**Driverless counterbalance forklift for factory yards**

**Who and why**
- Factory operators who run and repair their own trucks, and lack drivers for yard shifts.
- It moves pallets between yard and halls alone. A seated driver can take over.

**Work**
- Lift 1,600 kg at a 500 mm load centre, and place it at 2.7 m.
- Enter Euro pallets from the 800 mm end (two openings 227.5 mm wide beside a 145 mm block), up to 80 mm off line.
- Travel laden at 1.5 m/s alone; 3 m/s with a driver.
- Stand laden on a 15% ramp with the power off.
- Run 6 hours on a charge, on 48 V.

**Size**
- At most 2.5 m long to the fork face and 1.5 m wide, sensors and bumpers included.
- Pass a 2.6 m gate with the forks 300 mm up.
- Turn within a 2.1 m radius.
- At most 3,600 kg unladen.

**Environment and standards**
- Outdoors in rain, IP54.
- ISO 3691-4 for driverless trucks; ISO 6055 for the overhead guard; ISO 2328 class 2A fork mounting, 407 mm high.

**Upkeep**
- Oil check and brake release for towing without tools.
- Battery changed with the site's 1 t jib.

**Volume, cost and maker**
- 200 a year.
- Selling price about €95,000, build cost under €60,000, and no more than €40,000 of tooling in all.
- Built by a plate and welding shop with a small machine shop. Its lathe takes shafts up to 300 mm long, and its foundry pours iron up to 60 mm thick.

The designer's answer:

**Where the weight goes**

I start with tipping. With the fork face 418 mm ahead of the front axle, the load's centre is 918 mm ahead: 1,600 kg × 0.918 m = 1,470 kg·m. The mass limit of 3,600 kg rules out simply adding iron, so the battery has to work as ballast. Its 650 kg sit 0.84 m behind the axle and give 545 kg·m. A counterweight of about 760 kg at 1.4 m gives another 1,060. With frame and mast included I estimate 1.5 times the load's moment, to be confirmed on a tilting platform.

A solid counterweight would be simplest, but our foundry stops at 60 mm. I cast a grey iron shell with two rooms for ballast, and fill them with 36 plasma-cut steel plates, each 30 mm thick. Each stack of nine is 270 mm high in a 285 mm room, which leaves space for paint and thick plate. Without the plates, some 386 kg, the margin would fall to about 1.15.

**Turning on the front axle**

A four-wheel truck with a steered rear axle is the obvious layout. With a 900 mm rear track and the inner wheel at 80°, its turning centre lies 0.7 m off the middle, and a rear corner scanner swings through 2.14 m. That misses the limit. A narrow pair of rear wheels that steers ±90° puts the centre in the middle of the front axle, and the bumper then swings through 1.82 m.

Driving those rear wheels would save a motor. But laden they carry only 0.5 × 14.4 kN·m / 1.4 m, about 5 kN, so they grip with perhaps 3 kN. The 15% ramp needs 7 kN. So each front wheel gets its own 4 kW motor and 27:1 planetary set: 25 N·m × 27 × 0.95 = 640 N·m rated, 1,500 peak. At the ground the pair pushes with 5.6 kN rated and 13 peak, so climbing that ramp laden is a short-time load. At 150 rpm the 456 mm tyre does 3.6 m/s. Two 36 N·m spring brakes on the motors hold 2 × 36 × 27 / 0.228 = 8.5 kN.

The rear tyres run on separate hubs. On a common hub they would scrub about the kingpin with 0.7 × 16 kN × 0.093 m = 1.0 kN·m, more than the steering's rated 800 N·m. Free to roll apart, they need about 0.45. A geared 0.8 kW motor drives a 60-tooth wheel on the kingpin, 226:1 in all.

In a sideways skid, at a cautious friction of 0.87, the kingpin takes about 6 kN·m: 120 MPa on its 80 mm seat, with an estimated 280 in the fillet. Kingpin and leg in one piece would be 447 mm long, too long for our lathe. I turn the pin at 297 mm and butt-weld it to a leg sawn from flat bar.

**Frame and mast**

The frame is laser-cut plate: S355 cheeks 20 mm thick and bulkheads 15 mm thick, with 8 mm skirts of S235. The tooling limit rules out pressed panels, so hood, floor and covers are cut and folded. The counterweight's lid and the cabinet door are vacuum-formed over simple raised tools, and the column covers are printed.

The mast closes round the cast iron gear housings on 194 mm bronze bushes, so its load reaches the wheels without a detour through the frame. The price is that a drive unit comes out only after the mast and the front scanner's tray are taken off. Then, with its leads off, seven screws free it, and it slides forward out of its open slot.

Two mast stages are enough. A third would shorten the lowered mast, but the roof lidar's cap at 2,338 mm already stands above it. Two 45 mm cylinders stand behind the rails, where a single central one would block the driver's view. They lift the inner mast 1,500 mm, and chains double that at the forks. The pressure is (2 × 1,962 kg + 170 kg) × 9.81 / 3,181 mm² = 126 bar, and the lift's relief opens at 160. Each chain carries 9.6 kN and breaks at 48.9, a factor of five.

Two 70 mm cylinders tilt the mast ±6.5°. At full forward tilt their lever is shortest, 0.295 m, and they still pull 27 kN·m; a low load needs about 18. The forks are bought arms with 2 × 800 kg between them: at 520 mm from the shank's middle that is 4.1 kN·m each, or 153 MPa in its 100 × 40 section.

The fork frame slides ±100 mm on acetal pads. I estimate 13 kN to move it greased and 25.5 dry. The cylinder pulls 26.5 at relief, so four grease nipples are part of the design.

**Seeing and stopping**

Two laser scanners stand at the tail corners. A third hangs between the mast rails and looks out 120 mm above the floor. On the carriage it would rise with the load and lose the floor. In its fixed place a low carriage or pallet hides it, and then speed drops to 0.3 m/s while sensors in the fork tips look ahead.

A stop cuts the hydraulic valves at once, slows the truck on a set ramp, then drops contactor and brakes. The relays are force-guided and report back before a reset. An ordinary relay with the same pins would fit the board, and order number and legend alone are too little to keep it out on a truck that its operators repair themselves. So the relays are soldered in, and once their order numbers are checked, hard epoxy covers the solder joints. A worn relay is replaced with the whole board, which comes finished and is held by four screws and two plugs. The relays' ratings, and those of hoses and pressure seals, must be held against makers' sheets before ordering.

Speed follows height and tilt. Laden, the truck does 1.7 m/s only with the forks below 500 mm and the mast tilted back at least 3°; otherwise it creeps at 0.2 or less. With the rated load at full height, full forward tilt would lift the rear wheels, so the controller allows 1° there.

**Wires, hoses and the way in**

Hoses and carriage cables run in extra grooves of the chain sheaves, so they need no reels. The 11 mm hose bends at 65 mm. Motor leads pass down the battery's left side, and one trunk joins cabinet and power panel through the hood.

Assembly starts with the painted frame. Drive units, steering, pump and tilt cylinders follow, then counterweight, mast, guard and front wheels. Battery and power panel then go in from the left, under the finished guard, because that is how they come out. Hood, covers, cabinet and sensors follow. The floor plate closes everything. Two hand screws hold it, and under it lie the brake releases. Rubber caps in it open over dipstick and filter.

**Against the brief**

- Load and height: the forks' top reaches 3,048 mm, and with friction and hose loss the lift needs 142 bar of its relief's 160; both met on paper. A full-height load test is due. The side-shifted load puts an estimated 250 MPa into the carriage's roller plates, 40 mm thick. Whether they last isn't shown: a fatigue sum for the root of their upper arms is due before release.
- Pallets: met. At the 220 mm notches the forks span 540 mm, with 30 mm free outside each; the side shift gives 100 mm.
- Speed: met, 1.7 m/s alone under the conditions above, with the pallet carried clear of the front scanner's view, and 3.6 m/s with a belted driver.
- Ramp: met with the mast tilted back. 8.5 kN against 4.8 t is 18%; I claim 17%.
- Six hours: to be tested. 48 V × 450 Ah allows 3.6 kW on average.
- Length 2,238 mm, width 1,350 mm over the corner scanners: met.
- Gate: met, about 2,370 mm over the mast's encoder with the forks 300 mm up and the mast tilted back.
- Turning radius 1.82 m: met.
- Mass: 3,200 kg estimated, to be weighed; the pieces may add up to 0.13 t more.
- IP54 and the ISO 6055 drop test: to be tested. The guard's gaps are 107 to 111 mm.
- ISO 3691-4: to be assessed on the first truck. One point is open already: the fork-tip sensors aren't in the stop chain, so while the front scanner is hidden nothing safety-rated looks ahead. Either safety-rated sensors must replace them, or the operators must mark off those places as operating hazard zones, which I still have to ask them.
- ISO 2328 class 2A: met, 407 mm.
- Oil check and towing: met, by hand.
- Battery: met, 650 kg on the jib, once hood, side panels, floor plate and the battery's plugs and four bolts are off.
- Price, build cost and tooling: not costed. Folded plate, formed and printed covers, plate ballast and bought forks serve them. A priced list of parts and tools, and the shop's hours for 200 trucks a year, must be worked out first.

design.py (build123d, millimetres) builds the pieces and their assembly, and ends with product, the parts list, where each made piece names the folder of its shop programs. Its other words: bodies: what moves as one, the first standing still; joins: how the copies of a body hold; joints: a tree, each at 0 in the pose drawn; loops: pins that close a linkage; couples: gears, screws, belts and cables; rolls: how it runs on the floor; cables: drawn only; order: each copy with the way it comes from, and how far; show: about six seconds of the product at work; along: threaded on before the wire is fixed; bends: pressed aside as the other moves; carries: the load of its use; yearly: how many are made in a year; spec: the ratings, loads, sizes and flows of such a product; drives: what moves each axis; tools: tool points with their payload; unit: two parts of one bought reducer or screw. Part 1 of 6:

FILE: design.py
"""Driverless three-wheel counterbalance forklift, 1.6 t at 500 mm, 48 V.

Pieces are drawn in the truck's axes: X forward, Y left, Z up, from the floor under the middle of the front axle.
HEADING then turns the whole truck to drive along +y.
"s" is a distance from the middle plane. Of a pair, copy 1 is the right one.
Screws are class 8.8 or better and go in with medium thread locker. Stresses in the comments are at the rated load.
"""
import math
from functools import partial
from typing import NamedTuple

from build123d import *


# ---------------------------------------------------------------- main sizes
WHEELBASE, HALF_WIDTH, TAIL_X, CLEARANCE = 1400, 535, -1608, 100
FRONT_TYRE_D, FRONT_TYRE_W, FRONT_TRACK = 456, 156, 924  # 18x7-8
REAR_TYRE_D, REAR_TYRE_W, REAR_TRACK = 380, 114, 186  # 15x4.5-8
AXLE_Z, REAR_AXLE_Z = FRONT_TYRE_D / 2, REAR_TYRE_D / 2
TILT, STEER, SHIFT = 6.5, 90, 100  # each way
LIFT_STROKE, LIFTED = 1500, 185  # of the inner mast: in all, and as drawn; the forks go twice as far
DRIVE_RATIO, PAYLOAD_KG, LOAD_CENTRE = 27, 1600, 500
SIDES = (-1, 1)
SIDE_NAMES = ("right", "left")

S235, S355, DC01 = "mild steel S235", "structural steel S355", "steel DC01"
C45, CRMO, IRON, DUCTILE, ALU = "steel C45", "alloy steel 42CrMo4", "cast iron", "ductile iron", "aluminium 6061-T6"
ORANGE, GREY, DARK, BLACK = "#c85f1e paint", "#4b4e54 paint", "#34373b paint", "#1f2123 paint"
GREY_PLASTIC, BLACK_PLASTIC, RUBBER = "#41464c plastic", "#1b1c1e plastic", "black rubber"
STEEL, ZINC = "ground steel", "zinc steel"

PITCH = {3: 0.5, 4: 0.7, 5: 0.8, 6: 1, 8: 1.25, 10: 1.5, 12: 1.75, 14: 2, 16: 2, 20: 2.5}
CLEAR = {3: 3.4, 4: 4.5, 4.2: 4.8, 5: 5.5, 6: 6.6, 8: 9, 10: 11, 12: 13.5, 14: 15.5, 16: 17.5, 20: 22}
HEADS = {  # across, high, key
    "ISO4762": {3: (5.5, 3, 2.5), 4: (7, 4, 3), 5: (8.5, 5, 4), 6: (10, 6, 5), 8: (13, 8, 6), 10: (16, 10, 8), 12: (18, 12, 10), 16: (24, 16, 14), 20: (30, 20, 17)},
    "ISO7380": {4: (7.6, 2.2, 2.5), 5: (9.5, 2.75, 3), 6: (10.5, 3.3, 4), 8: (14, 4.4, 5)},
    "ISO4017": {8: (13, 5.3, 0), 10: (16, 6.4, 0), 12: (18, 7.5, 0), 14: (21, 8.8, 0), 16: (24, 10, 0), 20: (30, 12.5, 0)},
    "FLANGED": {6: (13.6, 3.3, 4)},  # ISO 7380-2
    "ISO10642": {6: (13.4, 3.7, 4)},
    "TAPPING": {4.2: (8, 3.5, 2.5)},
}
X, Y, Z = Vector(1, 0, 0), Vector(0, 1, 0), Vector(0, 0, 1)
HERE, OVER, HEADING = Location(), Rot(180, 0, 0), Rot(0, 0, 90)
CUT, KEEP = Mode.SUBTRACT, Mode.INTERSECT


# ---------------------------------------------------------------- sketching
def sin(degrees):
    return math.sin(math.radians(degrees))


def cos(degrees):
    return math.cos(math.radians(degrees))


def tan(degrees):
    return math.tan(math.radians(degrees))


def spot(axis, u, v, w=0):
    """A point of a sketch that lies square to that axis: (u, v) is (y, z), (x, z) or (x, y)."""
    return Vector(*{"x": (w, u, v), "y": (u, w, v), "z": (u, v, w)}[axis])


def trace(points, axis="z", at=0, closed=True):
    """A wire through corners (u, v), or (u, v, radius) where they are round."""
    corners, runs = [spot(axis, *p[:2], at) for p in points], []
    for k, (p, corner) in enumerate(zip(points, corners)):
        if len(p) > 2 and p[2]:
            a, b = (corners[k - 1] - corner).normalized(), (corners[(k + 1) % len(points)] - corner).normalized()
            half = a.get_angle(b) / 2
            runs.append([corner + a * p[2] / tan(half), corner + (a + b).normalized() * (p[2] / sin(half) - p[2]), corner + b * p[2] / tan(half)])
        else:
            runs.append([corner])
    edges = []
    for run, following in zip(runs, runs[1:] + runs[:1] * closed):
        edges += [Edge.make_three_point_arc(*run)] if len(run) > 1 else []
        edges += [Edge.make_line(run[-1], following[0])] if (run[-1] - following[0]).length > 1e-6 else []
    return Wire(edges)


def oblong(u0, u1, v0, v1, r=0):
    return [(u0, v0, r), (u1, v0, r), (u1, v1, r), (u0, v1, r)]


def mirrored(half):
    """An outline that is symmetric in u, from its half."""
    return [*half, *((-u, *rest) for u, *rest in reversed(half))]


def strip(path, t):
    """The section of a sheet, t thick, that lies to the left of path; a third number is a bend's inside radius."""
    ways = [(Vector(*b[:2]) - Vector(*a[:2])).normalized() for a, b in zip(path, path[1:])]
    near, far = [], []
    for p, a, b in zip(path, ways[:1] + ways, ways + ways[-1:]):
        shift, left, r = Z.cross(a + b) * t / (1 + a.dot(b)), a.cross(b).Z > 0, p[2] if len(p) > 2 else 0
        near.append((*p[:2], r and r + t * left))
        far.append((p[0] + shift.X, p[1] + shift.Y, r and r + t * (not left)))
    return near + far[::-1]


def along(point, degrees, length):
    return point[0] + length * cos(degrees), point[1] + length * sin(degrees)


# ---------------------------------------------------------------- features, for use inside BuildPart
def prism(points, axis, a, b, mode=Mode.ADD, at=HERE):
    """Extrudes an outline along an axis, from a to b."""
    extrude(at * Face(trace(points, axis, a)), amount=b - a, dir=way(at, spot(axis, 0, 0, 1)), mode=mode)


def block(x0, x1, y0, y1, z0, z1, r=0, mode=Mode.ADD, at=HERE):
    prism(oblong(x0, x1, y0, y1, r), "z", z0, z1, mode, at)


def pad(x0, x1, y0, y1, z0, z1, r, mode=Mode.ADD, at=HERE):
    """A block with every edge rounded."""
    box = Solid.make_box(x1 - x0, y1 - y0, z1 - z0, Plane((x0, y0, z0)))
    add(at * box.fillet(r, box.edges()), mode=mode)


def rounds(d, centres, axis, a, b, mode=Mode.ADD, at=HERE):
    """Cylinders along an axis, from a to b."""
    add([at * Solid.make_cylinder(d / 2, b - a, Plane(spot(axis, *c, a), z_dir=spot(axis, 0, 0, 1))) for c in centres], mode=mode)


def bores(d, centres, axis, a, b, at=HERE):
    rounds(d, centres, axis, a, b, CUT, at)


def drilled(d, depth, at):
    """A blind hole that ends in the drill's point; Z of its place points out of the work."""
    spin([(0, 0), (d, 0), (d, -depth), (0, -depth - d / 2 / tan(59))], CUT, at)


def spin(points, mode=Mode.ADD, at=HERE):
    """Revolves an outline of (diameter, z) or (diameter, z, radius) about Z."""
    revolve(at * Face(trace([(d / 2, *rest) for d, *rest in points], "y")), Axis(at.position, way(at)), mode=mode)


def blend(sections, ruled=True, mode=Mode.ADD):
    loft([Face(wire) for wire in sections], ruled=ruled, mode=mode)


def bent(section, path, axis="y"):
    """Sweeps a section along a centre line; its first size lies in the plane of the bends."""
    line = trace(path, axis, closed=False)
    start = Plane(line @ 0, x_dir=spot(axis, 0, 0, 1).cross(line % 0), z_dir=line % 0)
    sweep(start * section, line)


def box_section(w, h, wall, r):
    return Face(trace(oblong(-w / 2, w / 2, -h / 2, h / 2, r)), [trace(oblong(wall - w / 2, w / 2 - wall, wall - h / 2, h / 2 - wall, r - wall))])


def hexagon(flats):
    return [along((0, 0), 60 * k, flats / 2 / cos(30)) for k in range(6)]


class Turned(NamedTuple):
    """A turned shape along Z: its outside and its bore as steps (diameter, up to z), from z = start."""
    start: float
    outside: list
    bore: list = []
    edge: float = 0.8  # lead-in on every outer corner
    roots: dict = {}  # fillets at the foot of shoulders, by z

    @property
    def end(self):
        return self.outside[-1][1]

    def line(self, inside=False):
        steps, sign = (self.bore, -1) if inside else (self.outside, 1)
        points, z0 = [], self.start
        for k, (d, z1) in enumerate(steps):
            first, last = (min(self.edge, max(sign * (d - steps[j][0]) / 2, 0)) if 0 <= j < len(steps) else self.edge for j in (k - 1, k + 1))
            low, high = ((d, z, self.roots[z]) if z in self.roots and not inside else (d, z) for z in (z0, z1))
            points += [(d - 2 * sign * first, z0), (d, z0 + self.edge)] if first else [low]
            points += [(d, z1 - self.edge), (d - 2 * sign * last, z1)] if last else [high]
            z0 = z1
        return [p for p, before in zip(points, [None] + points) if p != before]

    def turn(self):
        spin(self.line() + (self.line(True)[::-1] if self.bore else [(0, self.end), (0, self.start)]))


class Key(NamedTuple):
    """A parallel key to DIN 6885 A on the +X side of a shaft of diameter d."""
    d: float
    width: float
    height: float
    sunk: float
    start: float
    length: float

    def seat(self):
        prism(oblong(-self.width / 2, self.width / 2, self.start, self.start + self.length, self.width / 2), "x", self.d / 2 - self.sunk, self.d, CUT)

    @property
    def reach(self):
        return self.d / 2 - self.sunk + self.height + 0.3

    def slot(self, z0, z1):
        block(0, self.reach, -self.width / 2, self.width / 2, z0, z1, mode=CUT)


# ---------------------------------------------------------------- places
def frame(origin, up, x=None):
    return Location(Plane(origin, x_dir=x, z_dir=up))


def way(place, direction=Z):
    return (place * Pos(direction)).position - place.position


def pair(s, t=0):
    """Right and left place of a plate that is drawn from y = 0 to t, its inner face at s."""
    return [Pos(0, -s - t, 0), Pos(0, s, 0)]


def outward(x, s, z):
    """Right and left place of what has its own Z pointing out of the truck's side."""
    return [frame((x, side * s, z), Y * side, X) for side in SIDES]


def within(places, *local):
    return [place * shift for place in places for shift in local]


def circle(d, z, angles, turn=HERE):
    return [Rot(0, 0, a) * Pos(d / 2, 0, z) * turn for a in angles]


def evenly(count, first=0):
    return [first + 360 * k / count for k in range(count)]


# ---------------------------------------------------------------- parts list
class Entry(NamedTuple):
    make: object
    places: list
    bodies: list
    facts: dict


PARTS = {}


def enter(name, make, places, body, facts):
    """Adds copies of a piece to the list, and returns their names."""
    bodies, entry = [body] if isinstance(body, str) else body, PARTS.setdefault(name, Entry(make, [], [], facts))
    first = len(entry.places)
    entry.places.extend(places)
    entry.bodies.extend(bodies[k * len(bodies) // len(places)] for k in range(len(places)))
    return [f"{name}-{first + k + 1}" for k in range(len(places))]


def made(name, make, material, finish, places=(HERE,), body="chassis", **facts):
    enter(name, make, places, body, dict(folder=name.lower().replace(" ", "_"), material=material, finish=finish, **facts))


def bought(name, make, what, finish, grams, places=(HERE,), body="chassis", **facts):
    return enter(name, make, places, body, dict(bought=what, finish=finish, grams=grams, **facts))


def sided(body):
    return [f"{side} {body}" for side in SIDE_NAMES]


def placed(name):
    piece = PARTS[name].make()
    return [HEADING * place * piece for place in PARTS[name].places]


def world(vector):
    """A point or direction of the truck, turned to its heading."""
    return tuple(round(v, 6) + 0.0 for v in way(HEADING, Vector(vector)))


def thread(d, z0, z1, male=False, pitch=None, at=HERE):
    return {"male": male, "d": d, "pitch": pitch or PITCH[d], "from": tuple((at * Pos(0, 0, z0)).position), "to": tuple((at * Pos(0, 0, z1)).position)}


def make_screw(kind, d, length):
    across, high, key = HEADS[kind][d]
    with BuildPart() as screw:
        if kind == "ISO10642":
            spin([(0, 0), (across, 0), (d, -high), (d, -length), (0, -length)])
        else:
            spin([(0, 0), (d, 0), (d, 0.6 - length), (d - 1.2, -length), (0, -length)])
        if kind == "ISO4017":
            prism(hexagon(across), "z", 0, high)
        elif kind == "ISO4762":
            spin([(0, 0), (across, 0), (across, 0.9 * high), (across - 0.2 * high, high), (0, high)])
        elif kind != "ISO10642":
            spin([(0, 0), (across, 0), (across, 0.2 * high), (0.8 * across, 0.7 * high), (0.5 * across, high), (0, high)])
        if key:
            top = 0 if kind == "ISO10642" else high
            prism(hexagon(key), "z", top - 0.55 * high, top, CUT)
    return screw.part


class Screws:
    """A set of like screws. A seat is the middle of the face that the head bears on, its Z out of the work; unit is the cased unit that they hold."""

    def __init__(self, name, standard, seats, body="chassis", finish=ZINC, unit=None, **facts):
        kind, size = standard.split()
        self.d, self.length = (float(v) if "." in v else int(v) for v in size.lstrip("M").split("x"))
        self.seats, self.unit = seats, unit
        self.copies = enter(name, partial(make_screw, kind, self.d, self.length), seats, body, {"bought": standard, "finish": finish, **facts})

    def cut(self, d, depth, at=HERE, start=0):
        hole = Solid.make_cylinder(d / 2, depth - start, Plane((0, 0, -depth)))
        add([at.inverse() * seat * hole for seat in self.seats], mode=CUT)

    def clear(self, at=HERE):
        self.cut(CLEAR[self.d], self.length + 5, at)

    def tap(self, at=HERE, more=0):
        self.cut(self.d, self.length + 4 * PITCH[self.d] + more, at)

    def threads(self, start, at=HERE, count=None):
        """The tapped holes of a bought unit that begins that far under the heads."""
        return [thread(self.d, -start, -self.length - 2, at=at.inverse() * seat) for seat in self.seats[:count]]


def make_ring(bore, outside, width, edge=0.5):
    """A bearing ring, seal, bush, washer or spacer."""
    with BuildPart() as ring:
        Turned(0, [(outside, width)], [(bore, width)], edge).turn()
    return ring.part


def make_turned(shape):
    with BuildPart() as piece:
        shape.turn()
    return piece.part


def make_grommet(hole, t):
    with BuildPart() as ring:
        spin([(hole - 5, -2), (hole + 3, -2, 1), (hole + 3, 0), (hole, 0), (hole, t), (hole + 3, t), (hole + 3, t + 2, 1), (hole - 5, t + 2)])
    return ring.part


def grommet(name, hole, t, places):
    bought(name, partial(make_grommet, hole, t), f"open rubber grommet for a hole of {hole} in {t} mm sheet", RUBBER, round(hole / 6), places, material="rubber EPDM")


PLUG_D, PLUG_PITCH, PLUG_LENGTH = 12, 1.5, 10
TERMINAL = (8, 15)  # thread and depth of a power terminal


def make_oil_plug():
    with BuildPart() as plug:
        Turned(-PLUG_LENGTH, [(PLUG_D, 0)]).turn()
        prism(hexagon(6), "z", -5, 0, CUT)
    return plug.part


def oil_plugs(places):
    return bought("Oil plug", make_oil_plug, "taper screw plug DIN906 M12x1.5, steel, hexagon socket 6", "blackened steel", 7, places, threads=[thread(PLUG_D, 0, -PLUG_LENGTH, True, PLUG_PITCH)])


NIPPLE_D, NIPPLE_LENGTH = 6, 5.5


def make_grease_nipple():
    with BuildPart() as nipple:
        spin([(0, -NIPPLE_LENGTH), (NIPPLE_D, -NIPPLE_LENGTH), (NIPPLE_D, 3), (4.5, 4.5), (4.5, 6), (6.5, 7.5), (6.5, 8.5), (4, 10.5), (0, 10.5)])
        prism(hexagon(7), "z", 0, 3)
        bores(2, [(0, 0)], "z", -NIPPLE_LENGTH, 9)
    return nipple.part


def grease_nipples(places, body="chassis"):
    return bought("Grease nipple", make_grease_nipple, "grease nipple DIN71412 A M6x1, steel", ZINC, 3, places, body, threads=[thread(NIPPLE_D, 0, -NIPPLE_LENGTH, True)])


def other_hand(piece):
    with BuildPart() as other:
        add(mirror(piece, Plane.XZ, mode=Mode.PRIVATE))
    return other.part


def make_box_unit(length, width, height, span, ear, d, fins=0, eyes=(), ports=0, terminals=()):
    """A cased unit on a base with a screw ear at each end; eyes: (x, diameter) of lenses on its face; terminals: x of tapped power terminals there."""
    with BuildPart() as unit:
        block(-span / 2 - 1.5 * d, span / 2 + 1.5 * d, -width / 2, width / 2, 0, ear, r=d)
        block(-length / 2, length / 2, -width / 2, width / 2, ear, height, r=3)
        bores(CLEAR[d], [(-span / 2, 0), (span / 2, 0)], "z", 0, ear)
        for k in range(fins):
            x = length * ((k + 1) / (fins + 1) - 0.5)
            block(x - 3, x + 3, -width / 2, width / 2, height - 10, height, mode=CUT)
        for x, eye in eyes:
            bores(eye, [(x, 0)], "z", height - 3, height)
        for x in terminals:
            bores(TERMINAL[0], [(x, 0)], "z", height - TERMINAL[1], height)
        if ports:
            rounds(13, [(20 * (k - (ports - 1) / 2), height / 2) for k in range(ports)], "y", -width / 2 - 10, -width / 2)  # keyed M12 sockets
    return unit.part


def box_unit(name, what, finish, grams, places, size, screw="ISO4762 M4x8", ear=4, body="chassis", **details):
    d = int(screw.split()[1][1:].split("x")[0])
    span = size[0] + 4 * d
    tapped = [thread(TERMINAL[0], size[2], size[2] - TERMINAL[1], at=Pos(x, 0, 0)) for x in details.get("terminals", ())]
    bought(name, partial(make_box_unit, *size, span, ear, d, **details), what, finish, grams, places, body, **({"threads": tapped} if tapped else {}))
    return Screws(f"Case screw {screw.split()[1]}", screw, within(places, Pos(-span / 2, 0, ear), Pos(span / 2, 0, ear)), body, unit=name)


# ================================================================ frame
BELLY_T, BULKHEAD_T, SKIRT_T, CHEEK_T = 12, 15, 8, 20
BELLY_TOP, BELLY_S, SKIRT_IN, TUCK_R = CLEARANCE + BELLY_T, 470, HALF_WIDTH - SKIRT_T, 24
REAR_WALL_X, FRONT_WALL_X = -1165, -520  # outer faces of the battery bay
SKIRT_TOP, SKIRT_FALL, SKIRT_LIP = (-1260, 510), 5.5, 55  # rear corner, slope toward the wheel, width of the turned-in edge
CHEEK_S, FENDER_S, FENDER_W, FENDER_T = 357, 384, 156, 8
RAKE = 5.5  # of the floor, the fender's top and the front posts
FENDER_KNEE, ARCH_KNEE, ARCH_FOOT = (-200, 501), (-268, 420), (-294, 140)
ARCH_SLOPE, ARCH_SEAM = math.degrees(math.atan2(ARCH_KNEE[1] - ARCH_FOOT[1], ARCH_KNEE[0] - ARCH_FOOT[0])), 240  # the fender's rear leg, and how much of it is welded
FLOOR_AT, FLOOR_T, FLOOR_LENGTH = Pos(FRONT_WALL_X, 0, 553) * Rot(0, -RAKE, 0), 5, 425
FLOOR_S, FLOOR_FRONT, FLOOR_GAP, FLOOR_NOTCH = 345, 398, 2, (232, -199)  # the middle plate lifts out; its notch clears the valve cover
HAND_SCREW, HAND_SCREWS_AT = (6, 12), [(FLOOR_FRONT - 9, side * 270) for side in SIDES]  # into the cowl's flange
FLOOR_BRACKET_T, FLOOR_BRACKET_Y, COWL_FLANGE = 10, (-185, 70, 325), 60
COWL_X, COWL_T, COWL_S, DASH_Z = -82, 5, 455, 1002  # at full back tilt the rams leave 27 for fingers (ISO 13854)
PANEL_S, PANEL_T, PANEL_TOP, HOOD_Z, HOOD_T = 525, 2.5, 800, 825, 4
BRIDGE_Z, BRIDGE_T, GUSSET_T = 400, 25, 12
BRIDGE_TOP = BRIDGE_Z + BRIDGE_T
WELL_X, WELL_S, WELL_R, WELL_GAP, BRIDGE_WINGS_X = -1535, 202, 60, 8, -1375  # the counterweight's steering well, which the bridge plate closes from below
POST_S, POST_SEAT_Z, POST_FOOT_T = 510, 780, 15  # outer face of the guard
FRONT_FOOT, FOOT_HOLES = along(FENDER_KNEE, RAKE, 119), [(side * 8.5, side * 8.5) for side in SIDES]
TILT_BASE, TILT_EYE, TILT_S = (-370, 440), (185, 612), 341  # pins of the tilt cylinders
CABLE_WAYS = [(side * 465, 250) for side in SIDES]  # beside the battery
LEAD_WAYS = [(478, 555), (452, 320)]  # the motors' leads run down the battery's left side, through the rear and the front bulkhead
PLUG_NOTCH, LEADS_Z, LEADS_Y = (-410, -40, 770), 800, (-380, -70)  # the battery plug's leads, plus and minus, lie in a notch that is open upward
DASH_WAYS = [(-340, 930), (-150, 930), (110, 808)]  # to display, switches and column
TANK_X, TANK_S, TANK_TOP, TANK_T, CROSS_T = (-295, -170), 280, 430, 4, 12  # 20 litres, of which the lift takes 4.8
WAY_D, LEAD_HOLE_D, BUMPER_HOLE_D, SERVICE_D = 50, 60, 28, 90
DASH_Y = (-450, -230, 0, 220, 450)  # pod, switch panel, column cowl, left panel
VALVE_COVER_Y, VALVE_COVER_T, VALVE_COVER_TOP, BLANK_T = (-490, -205), 2, 818, 4
TYRE_RELIEF, SPLASH_T = (110, 300), 3  # half width and top of the rear bulkhead's notch for the steered tyres
TANK_OPENING, TANK_COVER, TANK_COVER_T, TANK_GASKET_T, TANK_GASKET_FITTED = (75, 200), (121, 244), 3, 2, 1.6
TRAY_S, TRAY_T, TRAY_FOOT = 62, 10, (-150, -85)  # the front scanner's tray, and where it lies on the belly plate
HOOD_PIVOT, HOOD_REAR, HOOD_OPENS, HOOD_PIN_D, HINGE_LUG_S, HINGE_LUG_T, EAR_T = (-1252, 815), -1260, 30, 10, 435, 8, 10  # the cabinet limits the hood's swing, which serves plug and fuses; for more it lifts off its pins
STRUT_FOOT, STRUT_HEAD, STRUT_S, STRUT_EYE_W = (-1125, 540), (-1030, 790), 440, 8  # gas springs beside the battery
LATCH_AT, LATCH_CAM = Pos(-555, 200, HOOD_Z + HOOD_T), 28  # the cam's top lies that far under the hood's


def skirt_top(x):
    return SKIRT_TOP[1] - (x - SKIRT_TOP[0]) * tan(SKIRT_FALL)


def floor_under(x):
    return FLOOR_AT.position.Z + (x - FRONT_WALL_X) * tan(RAKE) - FLOOR_T / cos(RAKE)


def fender_top(x):
    return FENDER_KNEE[1] + (x - FENDER_KNEE[0]) * tan(RAKE)


def make_belly_plate():
    with BuildPart() as plate:
        prism([(x, y, r) for y, x, r in mirrored([(BELLY_S, REAR_WALL_X, 0), (BELLY_S, -308, 0), (TANK_S + 6, -308, 6), (TANK_S + 6, -148, 0), (TRAY_S, -148, 6), (TRAY_S, TRAY_FOOT[1], 6)])], "z", CLEARANCE, BELLY_TOP)
        bores(30, [(-840, -435), (-840, 435)], "z", CLEARANCE, BELLY_TOP)  # drains
        bores(PLUG_D, [(TANK_MID, 0)], "z", CLEARANCE, BELLY_TOP)
        PUMP_SCREWS.tap()
        TRAY_SCREWS.clear()
    return plate.part


def bulkhead(x):
    """A wall of the battery bay, notched round the skirts' turned-in edges."""
    top, lip = skirt_top(x), HALF_WIDTH - SKIRT_LIP - 3
    prism(mirrored([(SKIRT_IN, BELLY_TOP, TUCK_R), (SKIRT_IN, top - 24), (lip, top - 24, 8), (lip, top + 8, 8), (PANEL_S - 4, top + 8), (PANEL_S - 4, PANEL_TOP - 10),
                    (PANEL_S - 14, PANEL_TOP), (465, PANEL_TOP, 8), (465, HOOD_Z)]), "x", x, x + BULKHEAD_T)
    bores(WAY_D, CABLE_WAYS, "x", x, x + BULKHEAD_T)
    PANEL_SCREWS.tap()


def make_rear_bulkhead():
    with BuildPart() as wall:
        bulkhead(REAR_WALL_X)
        bores(LEAD_HOLE_D, LEAD_WAYS[:1], "x", REAR_WALL_X, REAR_WALL_X + BULKHEAD_T)
        prism(oblong(*PLUG_NOTCH, HOOD_Z + 20, 15), "x", REAR_WALL_X, REAR_WALL_X + BULKHEAD_T, CUT)
        prism(mirrored([(TYRE_RELIEF[0], CLEARANCE), (*TYRE_RELIEF, 40)]), "x", REAR_WALL_X, REAR_WALL_X + BULKHEAD_T, CUT)
        POWER_PLATE_SCREWS.tap()
    return wall.part


def make_splash_plate():
    """Closes the notch toward the battery, 18 clear of the steered tyres."""
    with BuildPart() as plate:
        prism(mirrored([(TYRE_RELIEF[0] + 15, BELLY_TOP), (TYRE_RELIEF[0] + 15, TYRE_RELIEF[1] + 15, 40)]), "x", 0, SPLASH_T)
    return plate.part


def make_hinge_lug():
    x, z = HOOD_PIVOT
    with BuildPart() as lug:
        prism([(REAR_WALL_X, z - 42), (REAR_WALL_X, z + 5), (x - 9, z + 9, 9), (x - 9, z - 12, 9)], "y", 0, HINGE_LUG_T)
        bores(HOOD_PIN_D + 0.2, [HOOD_PIVOT], "y", 0, HINGE_LUG_T)
    return lug.part


def make_strut_lug():
    (x, z), wall = STRUT_FOOT, REAR_WALL_X + BULKHEAD_T
    with BuildPart() as lug:
        prism([(wall, z - 35), (x + 12, z - 12, 10), (x + 12, z + 12, 10), (wall, z + 12)], "y", 0, EAR_T)
        bores(8, [STRUT_FOOT], "y", 0, EAR_T)
    return lug.part


def make_front_bulkhead():
    with BuildPart() as wall:
        bulkhead(FRONT_WALL_X - BULKHEAD_T)
        block(0, 40, -40, 40, -LATCH_CAM - 14, -LATCH_CAM, mode=CUT, at=LATCH_AT)  # keeper of the hood's latch
        bores(LEAD_HOLE_D, LEAD_WAYS[1:], "x", FRONT_WALL_X - BULKHEAD_T, FRONT_WALL_X)
        HORN_SCREW.tap()
        BATTERY_BOLTS.clear()
        VALVE_SCREWS.tap(more=5)
        FRONT_JUNCTION_SCREWS.tap(more=5)
    return wall.part


def make_right_skirt():
    top_edge = Pos(SKIRT_TOP[0], 0, SKIRT_TOP[1]) * Rot(0, SKIRT_FALL, 0)
    length, drop = 975, 30
    rear, front = ((top_edge * Pos(x, 0, -drop)).position for x in (0, length))
    with BuildPart() as skirt:
        prism([(rear.X, rear.Z), (rear.X, ARCH_FOOT[1]), ARCH_FOOT, along(ARCH_FOOT, ARCH_SLOPE, ARCH_SEAM), (front.X, front.Z)], "y", -HALF_WIDTH, -SKIRT_IN)
        prism(strip([(-HALF_WIDTH, ARCH_FOOT[1]), (-HALF_WIDTH, CLEARANCE, TUCK_R), (-BELLY_S, CLEARANCE)], SKIRT_T), "x", rear.X, ARCH_FOOT[0])
        prism(strip([(SKIRT_LIP - HALF_WIDTH, 0), (-HALF_WIDTH, 0, 10), (-HALF_WIDTH, -drop)], SKIRT_T), "x", 0, length, at=top_edge)
        bores(BUMPER_HOLE_D, [BUMPER_CABLE_HOLE], "y", -HALF_WIDTH, -SKIRT_IN)
        bores(12, [SKIRT_SONAR], "y", -HALF_WIDTH, -SKIRT_IN)
        for screws in (BUMPER_PLATE_SCREWS, SIDE_BAND_SCREWS, SKIRT_SONAR_SCREWS):
            screws.tap()
    return skirt.part


def make_left_skirt():
    return other_hand(make_right_skirt())


def make_fender():
    with BuildPart() as fender:
        prism(strip([along(FENDER_KNEE, RAKE, 240), (*FENDER_KNEE, 100), (*ARCH_KNEE, 70), ARCH_FOOT], FENDER_T), "y", 0, FENDER_W)
        foot = Pos(FRONT_FOOT[0], FENDER_W / 2, FRONT_FOOT[1]) * Rot(0, -RAKE, 0)
        bores(CLEAR[12], [(u, side * (POST_S - POST / 2 - FENDER_S - FENDER_W / 2) + v) for side in SIDES for u, v in FOOT_HOLES], "z", -FENDER_T, 0, foot)  # the guard's bolts, for either hand
    return fender.part


def make_fender_bracket():
    """Takes the guard's front post down to the cheek, between the tyre and the tilt cylinder.
    Its tail joins the fender's rear leg to the cheek: with the front bulkhead they close a box, which passes the frame's bending from the skirt to the cheek."""
    under = [(x, fender_top(x) - FENDER_T / cos(RAKE)) for x in (0, -108)]
    foot, head = (along(along(ARCH_FOOT, ARCH_SLOPE - 90, FENDER_T), ARCH_SLOPE, up) for up in (-20, ARCH_SEAM))
    with BuildPart() as bracket:
        prism([foot, (0, foot[1]), *under, (-108, 474, 8), (-242, 438, 15), head], "y", 0, 15)
        bores(FRONT_TYRE_D + 20, [(0, AXLE_Z)], "y", 0, 15)
    return bracket.part


def make_cowl_rib():
    front = COWL_X + COWL_T
    with BuildPart() as rib:
        prism([(front, fender_top(front)), (front + 55, fender_top(front + 55)), (front + 55, 560), (front + 12, 880), (front, 880)], "y", 0, 8)
    return rib.part


def make_cheek():
    """Carries a drive unit in a slot that is open to the front, and the tail of a tilt cylinder."""
    slot = GEAR_HOUSING_PILOT / 2 + 0.3
    with BuildPart() as cheek:
        prism([(FRONT_WALL_X, BELLY_TOP), (-306, BELLY_TOP), (-306, CLEARANCE), (65, CLEARANCE, 10), (65, AXLE_Z - slot), (-slot, AXLE_Z - slot, slot), (-slot, AXLE_Z + slot, slot),
               (65, AXLE_Z + slot), (65, 365, 15), (-120, 400), (-328, 400, 12), (-328, 470, 20), (-400, 510, 20), (-400, floor_under(-400)), (FRONT_WALL_X, floor_under(FRONT_WALL_X))], "y", 0, CHEEK_T)
        bores(110, [(-440, 290)], "y", 0, CHEEK_T)  # cable way
        bores(TILT_PIN_D, [TILT_BASE], "y", 0, CHEEK_T)
        FLANGE_SCREWS.tap(CHEEKS[0])
        FLOOR_SCREWS.tap(CHEEKS[0])
        BASE_PIN_SCREWS.tap(CHEEKS[0], 5)
    return cheek.part


def make_tilt_bracket():
    x, z = TILT_BASE
    with BuildPart() as lug:
        prism([(FRONT_WALL_X, z - 70), (x + 40, z - 40, 35), (x + 40, z + 35, 35), (FRONT_WALL_X, z + 35)], "y", 0, CHEEK_T)
        bores(TILT_PIN_D, [TILT_BASE], "y", 0, CHEEK_T)
    return lug.part


def make_cowl():
    front, root, leg = COWL_X + COWL_T, 612, fender_top(COWL_X + COWL_T)
    with BuildPart() as cowl:
        prism(mirrored([(365, root), (FENDER_S + 2, root), (FENDER_S + 2, leg), (COWL_S, leg), (COWL_S, DASH_Z - 17)]), "x", COWL_X, front)
        prism(strip([(COWL_X, root), (COWL_X, floor_under(COWL_X), 5), (COWL_X - COWL_FLANGE, floor_under(COWL_X - COWL_FLANGE))], COWL_T), "y", -365, 365)  # carries the floor
        for y0, y1 in (DASH_Y[1:3], DASH_Y[3:5]):
            prism(strip([(front, DASH_Z - 17), (front, DASH_Z, 5), (COWL_X - 50, DASH_Z)], COWL_T), "y", y0 + 5, y1 - 5)  # carry the dash panels
        bores(24, DASH_WAYS, "x", COWL_X, front)
        bores(HAND_SCREW[0], HAND_SCREWS_AT, "z", -HAND_SCREW[1], 0, FLOOR_AT)
        DASH_SCREWS.tap()
        FLOOR_SCREWS.tap()
        TRIM_SCREWS.clear()
        COLUMN_SCREWS.clear()
    return cowl.part


def make_bridge_plate():
    """The holes for the kingpin housing's dowels and the pillars' seats are drilled and reamed in one jig: they hold the steering gears' centres within 0.2."""
    with BuildPart() as plate:
        prism([(x, y, r) for y, x, r in mirrored([(340, REAR_WALL_X, 0), (340, BRIDGE_WINGS_X, 20), (WELL_S - WELL_GAP, BRIDGE_WINGS_X, WELL_GAP), (WELL_S - WELL_GAP, WELL_X + WELL_GAP, WELL_R - WELL_GAP)])], "z", BRIDGE_Z, BRIDGE_TOP)
        bores(KING_HOUSING_D + 1, [(-WHEELBASE, 0)], "z", BRIDGE_Z, BRIDGE_TOP)
        for at, room in zip(KING_DOWELS, (DOWEL_FIT, DOWEL_ROOM)):
            bores(DOWEL_D + room, [at], "z", BRIDGE_Z, BRIDGE_TOP)
        KING_HOUSING_SCREWS.clear()
        WEIGHT_BOLTS.clear()
        PILLAR_SCREWS.tap(more=5)
        for at in PILLARS:
            drilled(*PILLAR_SEAT, Pos(*at, BRIDGE_TOP))
    return plate.part


def make_well_seal():
    """Keeps the tyres' spray off the steering gears."""
    end, r = BRIDGE_WINGS_X - WELL_GAP, WELL_R - WELL_GAP
    with BuildPart() as seal:
        prism(strip([(end, WELL_S), (WELL_X, WELL_S, r), (WELL_X, -WELL_S, r), (end, -WELL_S)], WELL_GAP), "z", BRIDGE_Z, BRIDGE_TOP)
    return seal.part


def make_bridge_gusset():
    with BuildPart() as plate:
        prism([(REAR_WALL_X, BRIDGE_TOP), (REAR_WALL_X, 550), (-1200, 550), (-1450, BRIDGE_TOP + 15), (-1450, BRIDGE_TOP)], "y", 0, GUSSET_T)
    return plate.part


def make_post_bracket():
    with BuildPart() as plate:
        block(-1300, REAR_WALL_X, -32, 32, POST_SEAT_Z - 15, POST_SEAT_Z, r=3)
        bores(24, [(REAR_POST_FOOT[0], 0)], "z", POST_SEAT_Z - 15, POST_SEAT_Z)  # the roof's harness comes down the post
        REAR_FOOT_BOLTS.tap(POST_BRACKETS[0])
    return plate.part


def make_post_gusset():
    with BuildPart() as plate:
        prism([(REAR_WALL_X, POST_SEAT_Z - 15), (-1295, POST_SEAT_Z - 15), (-1295, POST_SEAT_Z - 30), (-1185, 620), (REAR_WALL_X, 620)], "y", 0, GUSSET_T)
    return plate.part


def make_tank_wrap():
    with BuildPart() as wrap:
        prism(strip([(TANK_S, BELLY_TOP), (TANK_S, TANK_TOP, TANK_T), (-TANK_S, TANK_TOP, TANK_T), (-TANK_S, BELLY_TOP)], TANK_T), "x", *TANK_X)
        bores(40, [FILLER, RETURN_FILTER], "z", TANK_TOP - TANK_T, TANK_TOP)
        tank_plan(TANK_OPENING, TANK_TOP - TANK_T, TANK_TOP, CUT)  # for cleaning, and to reach the strainer
        for screws in (FILTER_SCREWS, FILLER_SCREWS, COVER_SCREWS):
            screws.tap()
    return wrap.part


def tank_plan(size, z0, z1, mode=Mode.ADD):
    block(TANK_MID - size[0] / 2, TANK_MID + size[0] / 2, -size[1] / 2, size[1] / 2, z0, z1, r=10, mode=mode)


def make_tank_gasket():
    with BuildPart() as gasket:
        tank_plan(TANK_COVER, TANK_TOP, TANK_TOP + TANK_GASKET_T)
        tank_plan(TANK_OPENING, TANK_TOP, TANK_TOP + TANK_GASKET_T, CUT)
        COVER_SCREWS.clear()
    return gasket.part


def make_tank_cover():
    with BuildPart() as cover:
        tank_plan(TANK_COVER, TANK_TOP + TANK_GASKET_FITTED, TANK_TOP + TANK_GASKET_FITTED + TANK_COVER_T)
        COVER_SCREWS.clear()
    return cover.part


def make_cross_member():
    """Closes the tank in front and holds the cheeks against the wheels' 3.5 kN m of twist; the mast's cap bolts pass over and under its wings."""
    with BuildPart() as wall:
        prism(mirrored([(TANK_S + 6, BELLY_TOP), (TANK_S + 6, 132, 5), (CHEEK_S, 132), (CHEEK_S, 326), (TANK_S + 6, 326, 5), (TANK_S + 6, TANK_TOP)]), "x", 0, CROSS_T)
    return wall.part


def make_tank_rear():
    with BuildPart() as wall:
        prism(mirrored([(TANK_S - TANK_T, BELLY_TOP), (TANK_S - TANK_T, TANK_TOP - TANK_T, TANK_T)]), "x", 0, TANK_T)
        bores(30, [SUCTION], "x", 0, TANK_T)
    return wall.part


def make_cover_bracket():
    with BuildPart() as plate:
        prism([(FRONT_WALL_X, 565), (-452, 565, 5), (-452, 720, 5), (FRONT_WALL_X, 720)], "y", 0, 6)
        VALVE_COVER_SCREWS.tap(COVER_BRACKETS[0])
    return plate.part


def make_floor_bracket():
    tip = FRONT_WALL_X + 22
    with BuildPart() as plate:
        prism([(FRONT_WALL_X, floor_under(FRONT_WALL_X) - 30), (tip, floor_under(tip) - 12, 3), (tip, floor_under(tip)), (FRONT_WALL_X, floor_under(FRONT_WALL_X))], "y", 0, FLOOR_BRACKET_T)
    return plate.part


CHEEKS, POST_BRACKETS = pair(CHEEK_S, CHEEK_T), pair(POST_S - 20)
STRUT_LUGS = pair(STRUT_S - STRUT_EYE_W / 2 - 1 - EAR_T, EAR_T)
COVER_BRACKETS = [Pos(0, VALVE_COVER_Y[0] + VALVE_COVER_T, 0), Pos(0, VALVE_COVER_Y[1] - VALVE_COVER_T - 6, 0)]
TANK_MID = sum(TANK_X) / 2
FILLER, RETURN_FILTER, SUCTION = (TANK_MID, 205), (TANK_MID, -205), (-150, 215)
COVER_SCREWS = Screws("Cover screw", "ISO7380 M5x10", [*(Pos(TANK_MID + side * 49, y, TANK_TOP + TANK_GASKET_FITTED + TANK_COVER_T) for side in SIDES for y in (-110, -37, 37, 110)),
                                                       *(Pos(-394, y, VALVE_COVER_TOP) for y in (-422, -241))])  # of the tank's cover and the lever blank

made("Belly plate", make_belly_plate, S355, ORANGE)
made("Rear bulkhead", make_rear_bulkhead, S355, ORANGE)
made("Splash plate", make_splash_plate, S235, ORANGE, [Pos(REAR_WALL_X + BULKHEAD_T, 0, 0)])
made("Hinge lug", make_hinge_lug, S355, ORANGE, pair(HINGE_LUG_S, HINGE_LUG_T))
made("Strut lug", make_strut_lug, S355, ORANGE, STRUT_LUGS)
made("Front bulkhead", make_front_bulkhead, S355, ORANGE)
made("Right skirt", make_right_skirt, S235, ORANGE)
made("Left skirt", make_left_skirt, S235, ORANGE)
made("Fender", make_fender, S235, ORANGE, pair(FENDER_S, FENDER_W))
made("Cheek", make_cheek, S355, ORANGE, CHEEKS)
made("Fender bracket", make_fender_bracket, S355, ORANGE, pair(CHEEK_S + CHEEK_T, 15))
made("Tilt bracket", make_tilt_bracket, S355, ORANGE, pair(TILT_S - 16 - CHEEK_T, CHEEK_T))
made("Cowl", make_cowl, S235, DARK)
made("Cowl rib", make_cowl_rib, S235, DARK, pair(400, 8))
made("Bridge plate", make_bridge_plate, S355, ORANGE)
bought("Well seal", make_well_seal, "self-adhesive closed-cell EPDM foam strip 25 x 12, squeezed to 8, cut to length", RUBBER, 30, material="rubber EPDM")
made("Bridge gusset", make_bridge_gusset, S355, ORANGE, pair(176, GUSSET_T))
made("Post bracket", make_post_bracket, S355, ORANGE, POST_BRACKETS)
made("Post gusset", make_post_gusset, S355, ORANGE, pair(458, GUSSET_T))
made("Tank wrap", make_tank_wrap, S235, ORANGE)
made("Cross member", make_cross_member, S355, ORANGE, [Pos(TANK_X[1], 0, 0)])
made("Tank rear", make_tank_rear, S235, ORANGE, [Pos(TANK_X[0] + 5, 0, 0)])
made("Tank gasket", make_tank_gasket, "rubber NBR", RUBBER)
made("Tank cover", make_tank_cover, S235, ZINC)

made("Cover bracket", make_cover_bracket, S235, ORANGE, COVER_BRACKETS)
made("Floor bracket", make_floor_bracket, S235, ORANGE, [Pos(0, y, 0) for y in FLOOR_BRACKET_Y])
TANK_PLUG = oil_plugs([Pos(TANK_MID, 0, CLEARANCE) * OVER])
grommet("Lead grommet", LEAD_HOLE_D, BULKHEAD_T, [frame((x, *at), X) for x, at in zip((REAR_WALL_X, FRONT_WALL_X - BULKHEAD_T), LEAD_WAYS)])
grommet("Way grommet", WAY_D, BULKHEAD_T, [frame((x, *at), X) for x in (REAR_WALL_X, FRONT_WALL_X - BULKHEAD_T) for at in CABLE_WAYS])

# ================================================================ counterweight, lid and covers
TAIL_R, CORNER_R, PARTING_Z, WEIGHT_TOP = 1250, 170, 490, 800
CORNER_S = HALF_WIDTH - CORNER_R
TAIL_SWEEP = math.degrees(math.asin(CORNER_S / (TAIL_R - CORNER_R)))
CORNER_X = TAIL_X + TAIL_R - (TAIL_R - CORNER_R) * cos(TAIL_SWEEP)
WEIGHT_DRAFT, LIFTING_HOLES = 1.2, [(-1430, side * 262) for side in SIDES]
SHELF_TOP, BALLAST_T, BALLAST_LAYERS, BALLAST_PLAY = BRIDGE_TOP + 47, 30, 9, 5  # a stack of plates stands on the shelf on each side, and another hangs under it
STACK = BALLAST_LAYERS * BALLAST_T
STACK_ROOM = STACK + 15  # takes painted plates at the thick end of EN 10029 class A
UPPER_INSET, UPPER_S, UPPER_FRONT, UPPER_TONGUE, UPPER_BOLTS = 55, 192, -1310, (-1288, 445), [(-1400, 340), (-1485, 240)]  # tongue: its front and its outer edge
LOWER_INSET, LOWER_S, LOWER_FRONT, LOWER_TONGUE, LOWER_BOLTS = 44, 346, -1272, (-1190, 430), [(-1315, 425), (-1430, 405)]
ARCH, ARCH_X = [(345, 0, 0), (320, 130, 200), (225, 345, 90)], -1385
WEIGHT_PROFILE = [(150, CLEARANCE), ((PARTING_Z - CLEARANCE) * tan(WEIGHT_DRAFT), CLEARANCE, 40), (0, PARTING_Z), (0.5, 510, 12), (11, 522, 10), (17, 784, 22), (32, WEIGHT_TOP), (150, WEIGHT_TOP)]  # set in from the plan, height
TOW_X, TOW_GROOVE_Z, TOW_POCKET = -1570, 765, (440, 486)
LID_SEAL_T = 14  # the lid's rim sinks 2 into it
LID_Z, LID_TOP, LID_T, LID_PINS = 812, 850, 3, [(-1377, side * 410) for side in SIDES]
LID_FRONT, LID_DRAFT, LID_KNEE, LID_CORNER = -1270, 5, (400, 40), (-1328, 500)  # the front runs straight to its knee (s, radius), and from there back to the corner
LID_RELIEF = (-1541, 48)  # floor and half width of the recess behind the tow pin
HOOD_EAR_S = 466  # the hood's rear edge and its seal follow the lid's front to the posts, 33 outside the power panel


def tail_line(inset, front, apex=TAIL_X):
    """The plan of the tail, from the right side round to the left."""
    s = HALF_WIDTH - inset
    knee = along((apex + inset, 0), 90, (TAIL_R - inset) * tan(TAIL_SWEEP / 2))
    corner = (knee[0] + (s - knee[1]) * tan(TAIL_SWEEP), s)
    half = [(*knee, TAIL_R - inset), (*corner, CORNER_R - inset), *front]
    return [(x, -y, *r) for x, y, *r in reversed(half)] + half


def weight_skin(front):
    """The cast outer form, run on to x = front."""
    with BuildPart() as skin:
        sweep(Face(trace([(inset - HALF_WIDTH, *rest) for inset, *rest in WEIGHT_PROFILE], "x", front)), trace(tail_line(0, [(front, HALF_WIDTH)]), closed=False))
        prism(tail_line(100, [(front, HALF_WIDTH - 100)]), "z", CLEARANCE, WEIGHT_TOP)
        for place in SCANNER_PLACES:
            block(0, 30, -70, 70, -260, 85, mode=CUT, at=place)
        blend([trace(oblong(TAIL_X - 60, TOW_X + 20 + grow, -30 - grow, 30 + grow, 25), "z", z) for z, grow in ((TOW_GROOVE_Z, 0), (WEIGHT_TOP + 5, 3))], mode=CUT)
    return skin.part


def weight_rooms():
    """What the main core leaves free: the front, the wheel house with its arch, the steering well and the inverter bay."""
    with BuildPart() as room:
        prism([(-1270, 0), (-1265, PARTING_Z + 20), (-1324, WEIGHT_TOP + 20), (-1324, 900), (-1000, 900), (-1000, 0)], "y", -600, 600)
        prism(oblong(-440, 440, BRIDGE_TOP, SHELF_TOP), "x", -1340, -1185, CUT)  # the nose that lies on the bridge plate
        block(-1390, -1000, -350, 350, 0, BRIDGE_TOP, r=25)
        block(WELL_X, -1000, -WELL_S, WELL_S, 380, 900, r=WELL_R)
        spin([(0, 0), (510, 0), (510, 255, 120), (400, 350, 120), (300, 402), (0, 402)], at=Pos(-WHEELBASE, 0, 0))
        prism(mirrored(ARCH), "x", TAIL_X - 70, ARCH_X)
    return room.part


def tow_pocket(out=20):
    with BuildPart() as pocket:
        prism(oblong(-80, 80, *TOW_POCKET, 15), "x", TAIL_X - out, TOW_X + 35)
        prism(oblong(-254, 254, TOW_POCKET[0] - 8, TOW_POCKET[1] + 2, 24), "x", TAIL_X - out, TAIL_X + 60)
        prism(tail_line(9, [(-1300, HALF_WIDTH - 9)]), "z", 400, 520, CUT)
        prism(oblong(-80, 80, *TOW_POCKET, 15), "x", TAIL_X - out, TOW_X + 35)
    return pocket.part


def weight_pockets():  # the foundry pours iron to 60 thick, so steel plates fill the inside
    """Two wide rooms, open to the front, over and under the shelf."""
    with BuildPart() as pockets:
        for inset, z in ((LOWER_INSET, BRIDGE_TOP - STACK_ROOM), (UPPER_INSET, SHELF_TOP)):
            prism(tail_line(inset, [(-1100, HALF_WIDTH - inset)]), "z", z, z + STACK_ROOM)
        fillet(pockets.edges().filter_by(Axis.Z, reverse=True).filter_by(lambda edge: edge.center().X < -1101), 4)
        prism(mirrored([(y + u, z + v, r and r + u) for (y, z, r), (u, v) in zip(ARCH, ((30, 0), (26, 8), (30, 40)))]), "x", TAIL_X, ARCH_X, CUT)  # the arch's rim
        block(TAIL_X, TOW_X + 19, -30, 30, ARCH[-1][1], WEIGHT_TOP, r=12, mode=CUT)  # rib round the tow pin
    return pockets.part


def weight_casting():
    with BuildPart() as casting:
        add(weight_skin(-1150))
        add([weight_rooms(), tow_pocket()], mode=CUT)
        add(weight_pockets(), mode=CUT)
        BALLAST_BOLTS.cut(36, 0, start=-70)  # the ways for their heads
    return casting.part


def make_counterweight():
    with BuildPart() as weight:
        add(weight_casting())
        bores(22, [(TOW_X, 0)], "z", 330, TOW_GROOVE_Z)
        bores(20, LIFTING_HOLES, "z", SHELF_TOP + STACK, WEIGHT_TOP)  # M20 for the crane's eye bolts
        for screws in (WEIGHT_BOLTS, BALLAST_BOLTS, LID_SCREWS, SCANNER_BRACKET_SCREWS, SONAR_BRACKET_SCREWS):
            screws.tap()
    return weight.part


def make_ballast(inset, s, front, tongue, bolts):
    """Drawn for the left side; turned over, it serves the right."""
    inset += BALLAST_PLAY
    with BuildPart() as plate:
        prism(tail_line(inset, [(front, HALF_WIDTH - inset)]), "z", -BALLAST_T / 2, BALLAST_T / 2)
        block(TAIL_X, front, s, HALF_WIDTH, -BALLAST_T / 2, BALLAST_T / 2, mode=KEEP)
        block(front, tongue[0], s, tongue[1], -BALLAST_T / 2, BALLAST_T / 2)
        bores(24, bolts, "z", -BALLAST_T / 2, BALLAST_T / 2)
    return plate.part


def make_upper_ballast():
    return make_ballast(UPPER_INSET, UPPER_S, UPPER_FRONT, UPPER_TONGUE, UPPER_BOLTS)


def make_lower_ballast():
    return make_ballast(LOWER_INSET, LOWER_S, LOWER_FRONT, LOWER_TONGUE, LOWER_BOLTS)


def stacks(bottom):
    """The places of the plates, layer by layer, right and left."""
    return [Pos(0, 0, bottom + (k + 0.5) * BALLAST_T) * turn for k in range(BALLAST_LAYERS) for turn in (OVER, HERE)]


def lid_plan(inset, z):
    return trace(tail_line(HALF_WIDTH - LID_CORNER[1] + inset, [(LID_CORNER[0] - inset * 0.6, LID_CORNER[1] - inset, 30 - inset), (LID_FRONT - inset, LID_KNEE[0] - inset * 0.3, LID_KNEE[1] - inset)], apex=TAIL_X + 24), "z", z)


def lid_front(ahead, s):
    """The left half of a line that runs that far ahead of the lid's front: (y, x), from s inward."""
    slant = math.degrees(math.atan2(LID_FRONT - LID_CORNER[0], LID_CORNER[1] - LID_KNEE[0]))
    knee = LID_KNEE[0] + ahead * tan(slant / 2)
    return [(s, LID_FRONT + ahead - (s - knee) * tan(slant)), (knee, LID_FRONT + ahead, LID_KNEE[1] + ahead)]


def lid_relief(inset, z):
    x, s = LID_RELIEF[0] + inset, LID_RELIEF[1] + inset * tan(15)
    return trace([(x, y, *r) for y, x, *r in mirrored([(s + 30 / tan(30), x - 30), (s, x, 10 + inset)])], "z", z)


def lid_form(wall=0, below=0):
    """The lid's outside, or with a wall its inside."""
    with BuildPart() as form:
        blend([lid_plan(wall + (z - LID_Z) * tan(LID_DRAFT), z) for z in (LID_Z - below, LID_TOP - wall)])
        fillet(form.edges().group_by(Axis.Z)[-1], 20 - wall)
        blend([lid_relief(wall + (z - LID_Z) * tan(LID_DRAFT), z) for z in (LID_Z - 20, LID_TOP + 5)], mode=CUT)
    return form.part


def make_lid():
    with BuildPart() as lid:
        add(lid_form())
        add(lid_form(LID_T, 1), mode=CUT)
        LID_SCREWS.clear()
    return lid.part


def make_lid_seal():
    with BuildPart() as seal:
        extrude(Face(lid_plan(-2, WEIGHT_TOP), [lid_plan(12, WEIGHT_TOP)]), amount=LID_SEAL_T, dir=Z)
    return seal.part


def make_tow_pin():
    """Its head rises 4 clear of the lid's seal."""
    with BuildPart() as pin:
        spin([(0, -375), (12, -375), (20, -362), (20, 0), (30, 0), (30, 16), (0, 16)])
        loop = trace(oblong(-58, 10, -14, 14, 13), "z", 8)
        sweep(Plane(loop @ 0, z_dir=loop % 0) * Face(Wire.make_circle(4)), loop)
        add(frame((6, 0, 24), X) * Solid.make_torus(17, 1.5))  # its pull ring
    return pin.part


def make_right_panel():
    rear, root = (-1256, skirt_top(-1256) + 2), PANEL_TOP - 7
    with BuildPart() as panel:
        prism([rear, (FRONT_WALL_X, skirt_top(FRONT_WALL_X) + 2), (FRONT_WALL_X, root), (-1314, root)], "y", -PANEL_S, PANEL_T - PANEL_S)
        prism(strip([(45 - PANEL_S, PANEL_TOP + PANEL_T), (-PANEL_S, PANEL_TOP + PANEL_T, 2.5), (-PANEL_S, root)], PANEL_T), "x", REAR_WALL_X - 10, FRONT_WALL_X)
        for seat in PANEL_SCREWS.seats:  # slots: the panel slides out once its screws are eased
            block(-CLEAR[6] / 2, CLEAR[6] / 2, -CLEAR[6] / 2, 30, -PANEL_T, 0, r=CLEAR[6] / 2, mode=CUT, at=seat)
    return panel.part


def make_left_panel():
    with BuildPart() as panel:
        add(other_hand(make_right_panel()))
        bores(78, [(0, 0)], "z", -1, PANEL_T + 1, SOCKET_AT)
        SOCKET_SCREWS.clear()
    return panel.part


def make_charging_socket():
    with BuildPart() as socket:
        block(-55, 55, -55, 55, -10, 0, r=8)
        Turned(-65, [(76, 14)], edge=2).turn()
        SOCKET_SCREWS.tap(SOCKET_AT)
    return socket.part


def make_hood():
    top, s, r, hem = HOOD_Z + HOOD_T, PANEL_S - 3, 14, PANEL_TOP + PANEL_T + 2
    with BuildPart() as hood:
        prism(strip([(s, hem), (s, top, r), (-s, top, r), (-s, hem)], HOOD_T), "x", -1213, FRONT_WALL_X)
        prism(strip([(FRONT_WALL_X + 19, hem), (FRONT_WALL_X + 19, top, r), (FRONT_WALL_X, top)], HOOD_T), "y", VALVE_COVER_Y[1] + 5, s - r - HOOD_T)
        prism([(x, y, *r) for y, x, *r in mirrored([(HOOD_EAR_S, -1213), *lid_front(HOOD_REAR - LID_FRONT, HOOD_EAR_S)])], "z", HOOD_Z, top)
        bores(50, [TRUNK_ENTRY], "z", HOOD_Z, top)
        bores(19.5, [(0, 0)], "z", -HOOD_T, 0, LATCH_AT)
        SEAT_SCREWS.cut(CLEAR[8], HOOD_T)
    return hood.part


def make_hood_ear(pin, behind):
    x, z = pin
    with BuildPart() as ear:
        prism([(x - behind, HOOD_Z), (x - behind, z - 11, 7), (x + 12, z - 11, 10), (x + 30, HOOD_Z)], "y", 0, EAR_T)
        bores(8, [pin], "y", 0, EAR_T)
    return ear.part


def make_hinge_ear():
    return make_hood_ear(HOOD_PIVOT, HOOD_PIVOT[0] - HOOD_REAR)


def make_strut_ear():
    return make_hood_ear(STRUT_HEAD, 14)


def make_hood_pin():
    with BuildPart() as pin:
        Turned(-22, [(8, -10), (HOOD_PIN_D, 0), (16, 7)], edge=0.4).turn()
        prism(hexagon(5), "z", 3, 7, CUT)
    return pin.part


def make_strut_tube():
    with BuildPart() as tube:
        rounds(18, [(0, 0)], "y", -STRUT_EYE_W / 2, STRUT_EYE_W / 2)
        block(0, 28, -STRUT_EYE_W / 2, STRUT_EYE_W / 2, -6, 6)
        rounds(22, [(0, 0)], "x", 26, STRUT_STROKE + 75)
        bores(19, [(0, 0)], "x", 35, STRUT_STROKE + 55)
        bores(10.1, [(0, 0)], "x", 35, STRUT_STROKE + 75)
        bores(HOOD_PIN_D + 0.1, [(0, 0)], "y", -STRUT_EYE_W / 2, STRUT_EYE_W / 2)
    return tube.part


def make_strut_rod():
    with BuildPart() as rod:
        rounds(18.9, [(0, 0)], "x", 40, 55)
        rounds(10, [(0, 0)], "x", 55, STRUT_SPAN - 28)
        block(STRUT_SPAN - 30, STRUT_SPAN, -STRUT_EYE_W / 2, STRUT_EYE_W / 2, -6, 6)
        rounds(18, [(STRUT_SPAN, 0)], "y", -STRUT_EYE_W / 2, STRUT_EYE_W / 2)
        bores(HOOD_PIN_D + 0.1, [(STRUT_SPAN, 0)], "y", -STRUT_EYE_W / 2, STRUT_EYE_W / 2)
    return rod.part


def make_hood_seal():
    """A lip on the lid's front that lies on the hood, from post to post."""
    top, low = HOOD_Z + HOOD_T, LID_Z + 4
    root, foot = (LID_FRONT - (z - LID_Z) * tan(LID_DRAFT) for z in (top, low))
    with BuildPart() as seal:
        section = Face(trace([(foot, low), (foot + 2, low), (root + 3, top), (HOOD_REAR + 4, top), (HOOD_REAR + 4, top + 1.5), (root, top + 2)], "y"))
        for side in SIDES:
            sweep(section, trace([(LID_FRONT, 0), *((x, side * y, *r) for y, x, *r in lid_front(0, HOOD_EAR_S - 6)[::-1])], "z", top, closed=False))
    return seal.part


def make_cable_entry():
    """Seals each cable; the trunk slides in it as the hood swings. It is split, so that the cables come out with their plugs; the split is not drawn"""
    with BuildPart() as entry:
        spin([(0, -2), (53, -2, 1), (53, 0), (50, 0), (50, HOOD_T), (53, HOOD_T), (53, HOOD_T + 2, 1), (0, HOOD_T + 2)])
        for d, at in ENTRY_CABLES:
            bores(d, [at], "z", -2, HOOD_T + 2)
    return entry.part


def on_floor(x, z):
    local = (FLOOR_AT.inverse() * Pos(x, 0, z)).position
    return local.X, local.Z


def sill(side):
    """The floor's fixed edge: it is turned down to the skirt, and a finger at its front keeps the middle plate in its place."""
    inner, finger = FLOOR_S + FLOOR_GAP, FLOOR_S - 25
    lower = [on_floor(-508, skirt_top(-508) + 2), on_floor(-273, skirt_top(-273) + 2), (*on_floor(-203, 505), 100)]
    prism(strip([(side * inner, 0), (side * SILL_S, 0, FLOOR_T), (side * SILL_S, -160)][::-side], FLOOR_T), "x", FLOOR_GAP, SILL_END)
    prism([(FLOOR_GAP, 5), (FLOOR_GAP, lower[0][1]), *lower[1:], (SILL_END, lower[-1][1]), (SILL_END, 5)], "y", -SILL_S, SILL_S, KEEP)
    prism([(x, side * s) for x, s in ((SILL_END, inner), (FLOOR_FRONT + FLOOR_GAP, inner), (FLOOR_FRONT + FLOOR_GAP, finger), (FLOOR_LENGTH, finger), (FLOOR_LENGTH, COWL_S), (SILL_END, COWL_S))], "z", -FLOOR_T, 0)


def make_right_sill():
    with BuildPart() as plate:
        sill(-1)
        block(HOSE_GAP, FLOOR_NOTCH[0] - FLOOR_GAP, -FLOOR_S - FLOOR_GAP, FLOOR_NOTCH[1] - FLOOR_GAP, -FLOOR_T, 0)  # under the valve cover
        block(-10, HOSE_GAP, VALVE_COVER_Y[0] + 1, 0, -FLOOR_T, 0, r=1.5, mode=CUT)  # hoses rise to the valves
        FLOOR_SCREWS.clear(FLOOR_AT)
    return plate.part


def make_left_sill():
    with BuildPart() as plate:
        sill(1)
        FLOOR_SCREWS.clear(FLOOR_AT)
    return plate.part


def floor_plan(inset):
    (x, y), s = FLOOR_NOTCH, FLOOR_S - inset
    return [(FLOOR_GAP + inset, y + inset, 3), (x + inset, y + inset), (x + inset, -s, 3), (FLOOR_FRONT - inset, -s, 3), (FLOOR_FRONT - inset, s, 3), (FLOOR_GAP + inset, s, 3)]


def make_floor_plate():
    """Lies between the sills, under two hand screws. With a service cap pulled for a hand hold it lifts 20 and slides out to the left, with its pedals on their plugs: 12 kg."""
    with BuildPart() as floor:
        prism(floor_plan(0), "z", -FLOOR_T, 0)
        bores(12, [(PEDAL_X, y) for y in PEDAL_Y], "z", -FLOOR_T, 0)
        bores(SERVICE_D, SERVICE_HOLES, "z", -FLOOR_T, 0)
        bores(CLEAR[HAND_SCREW[0]], HAND_SCREWS_AT, "z", -FLOOR_T, 0)
        PEDAL_SCREWS.tap(FLOOR_AT)
    return floor.part
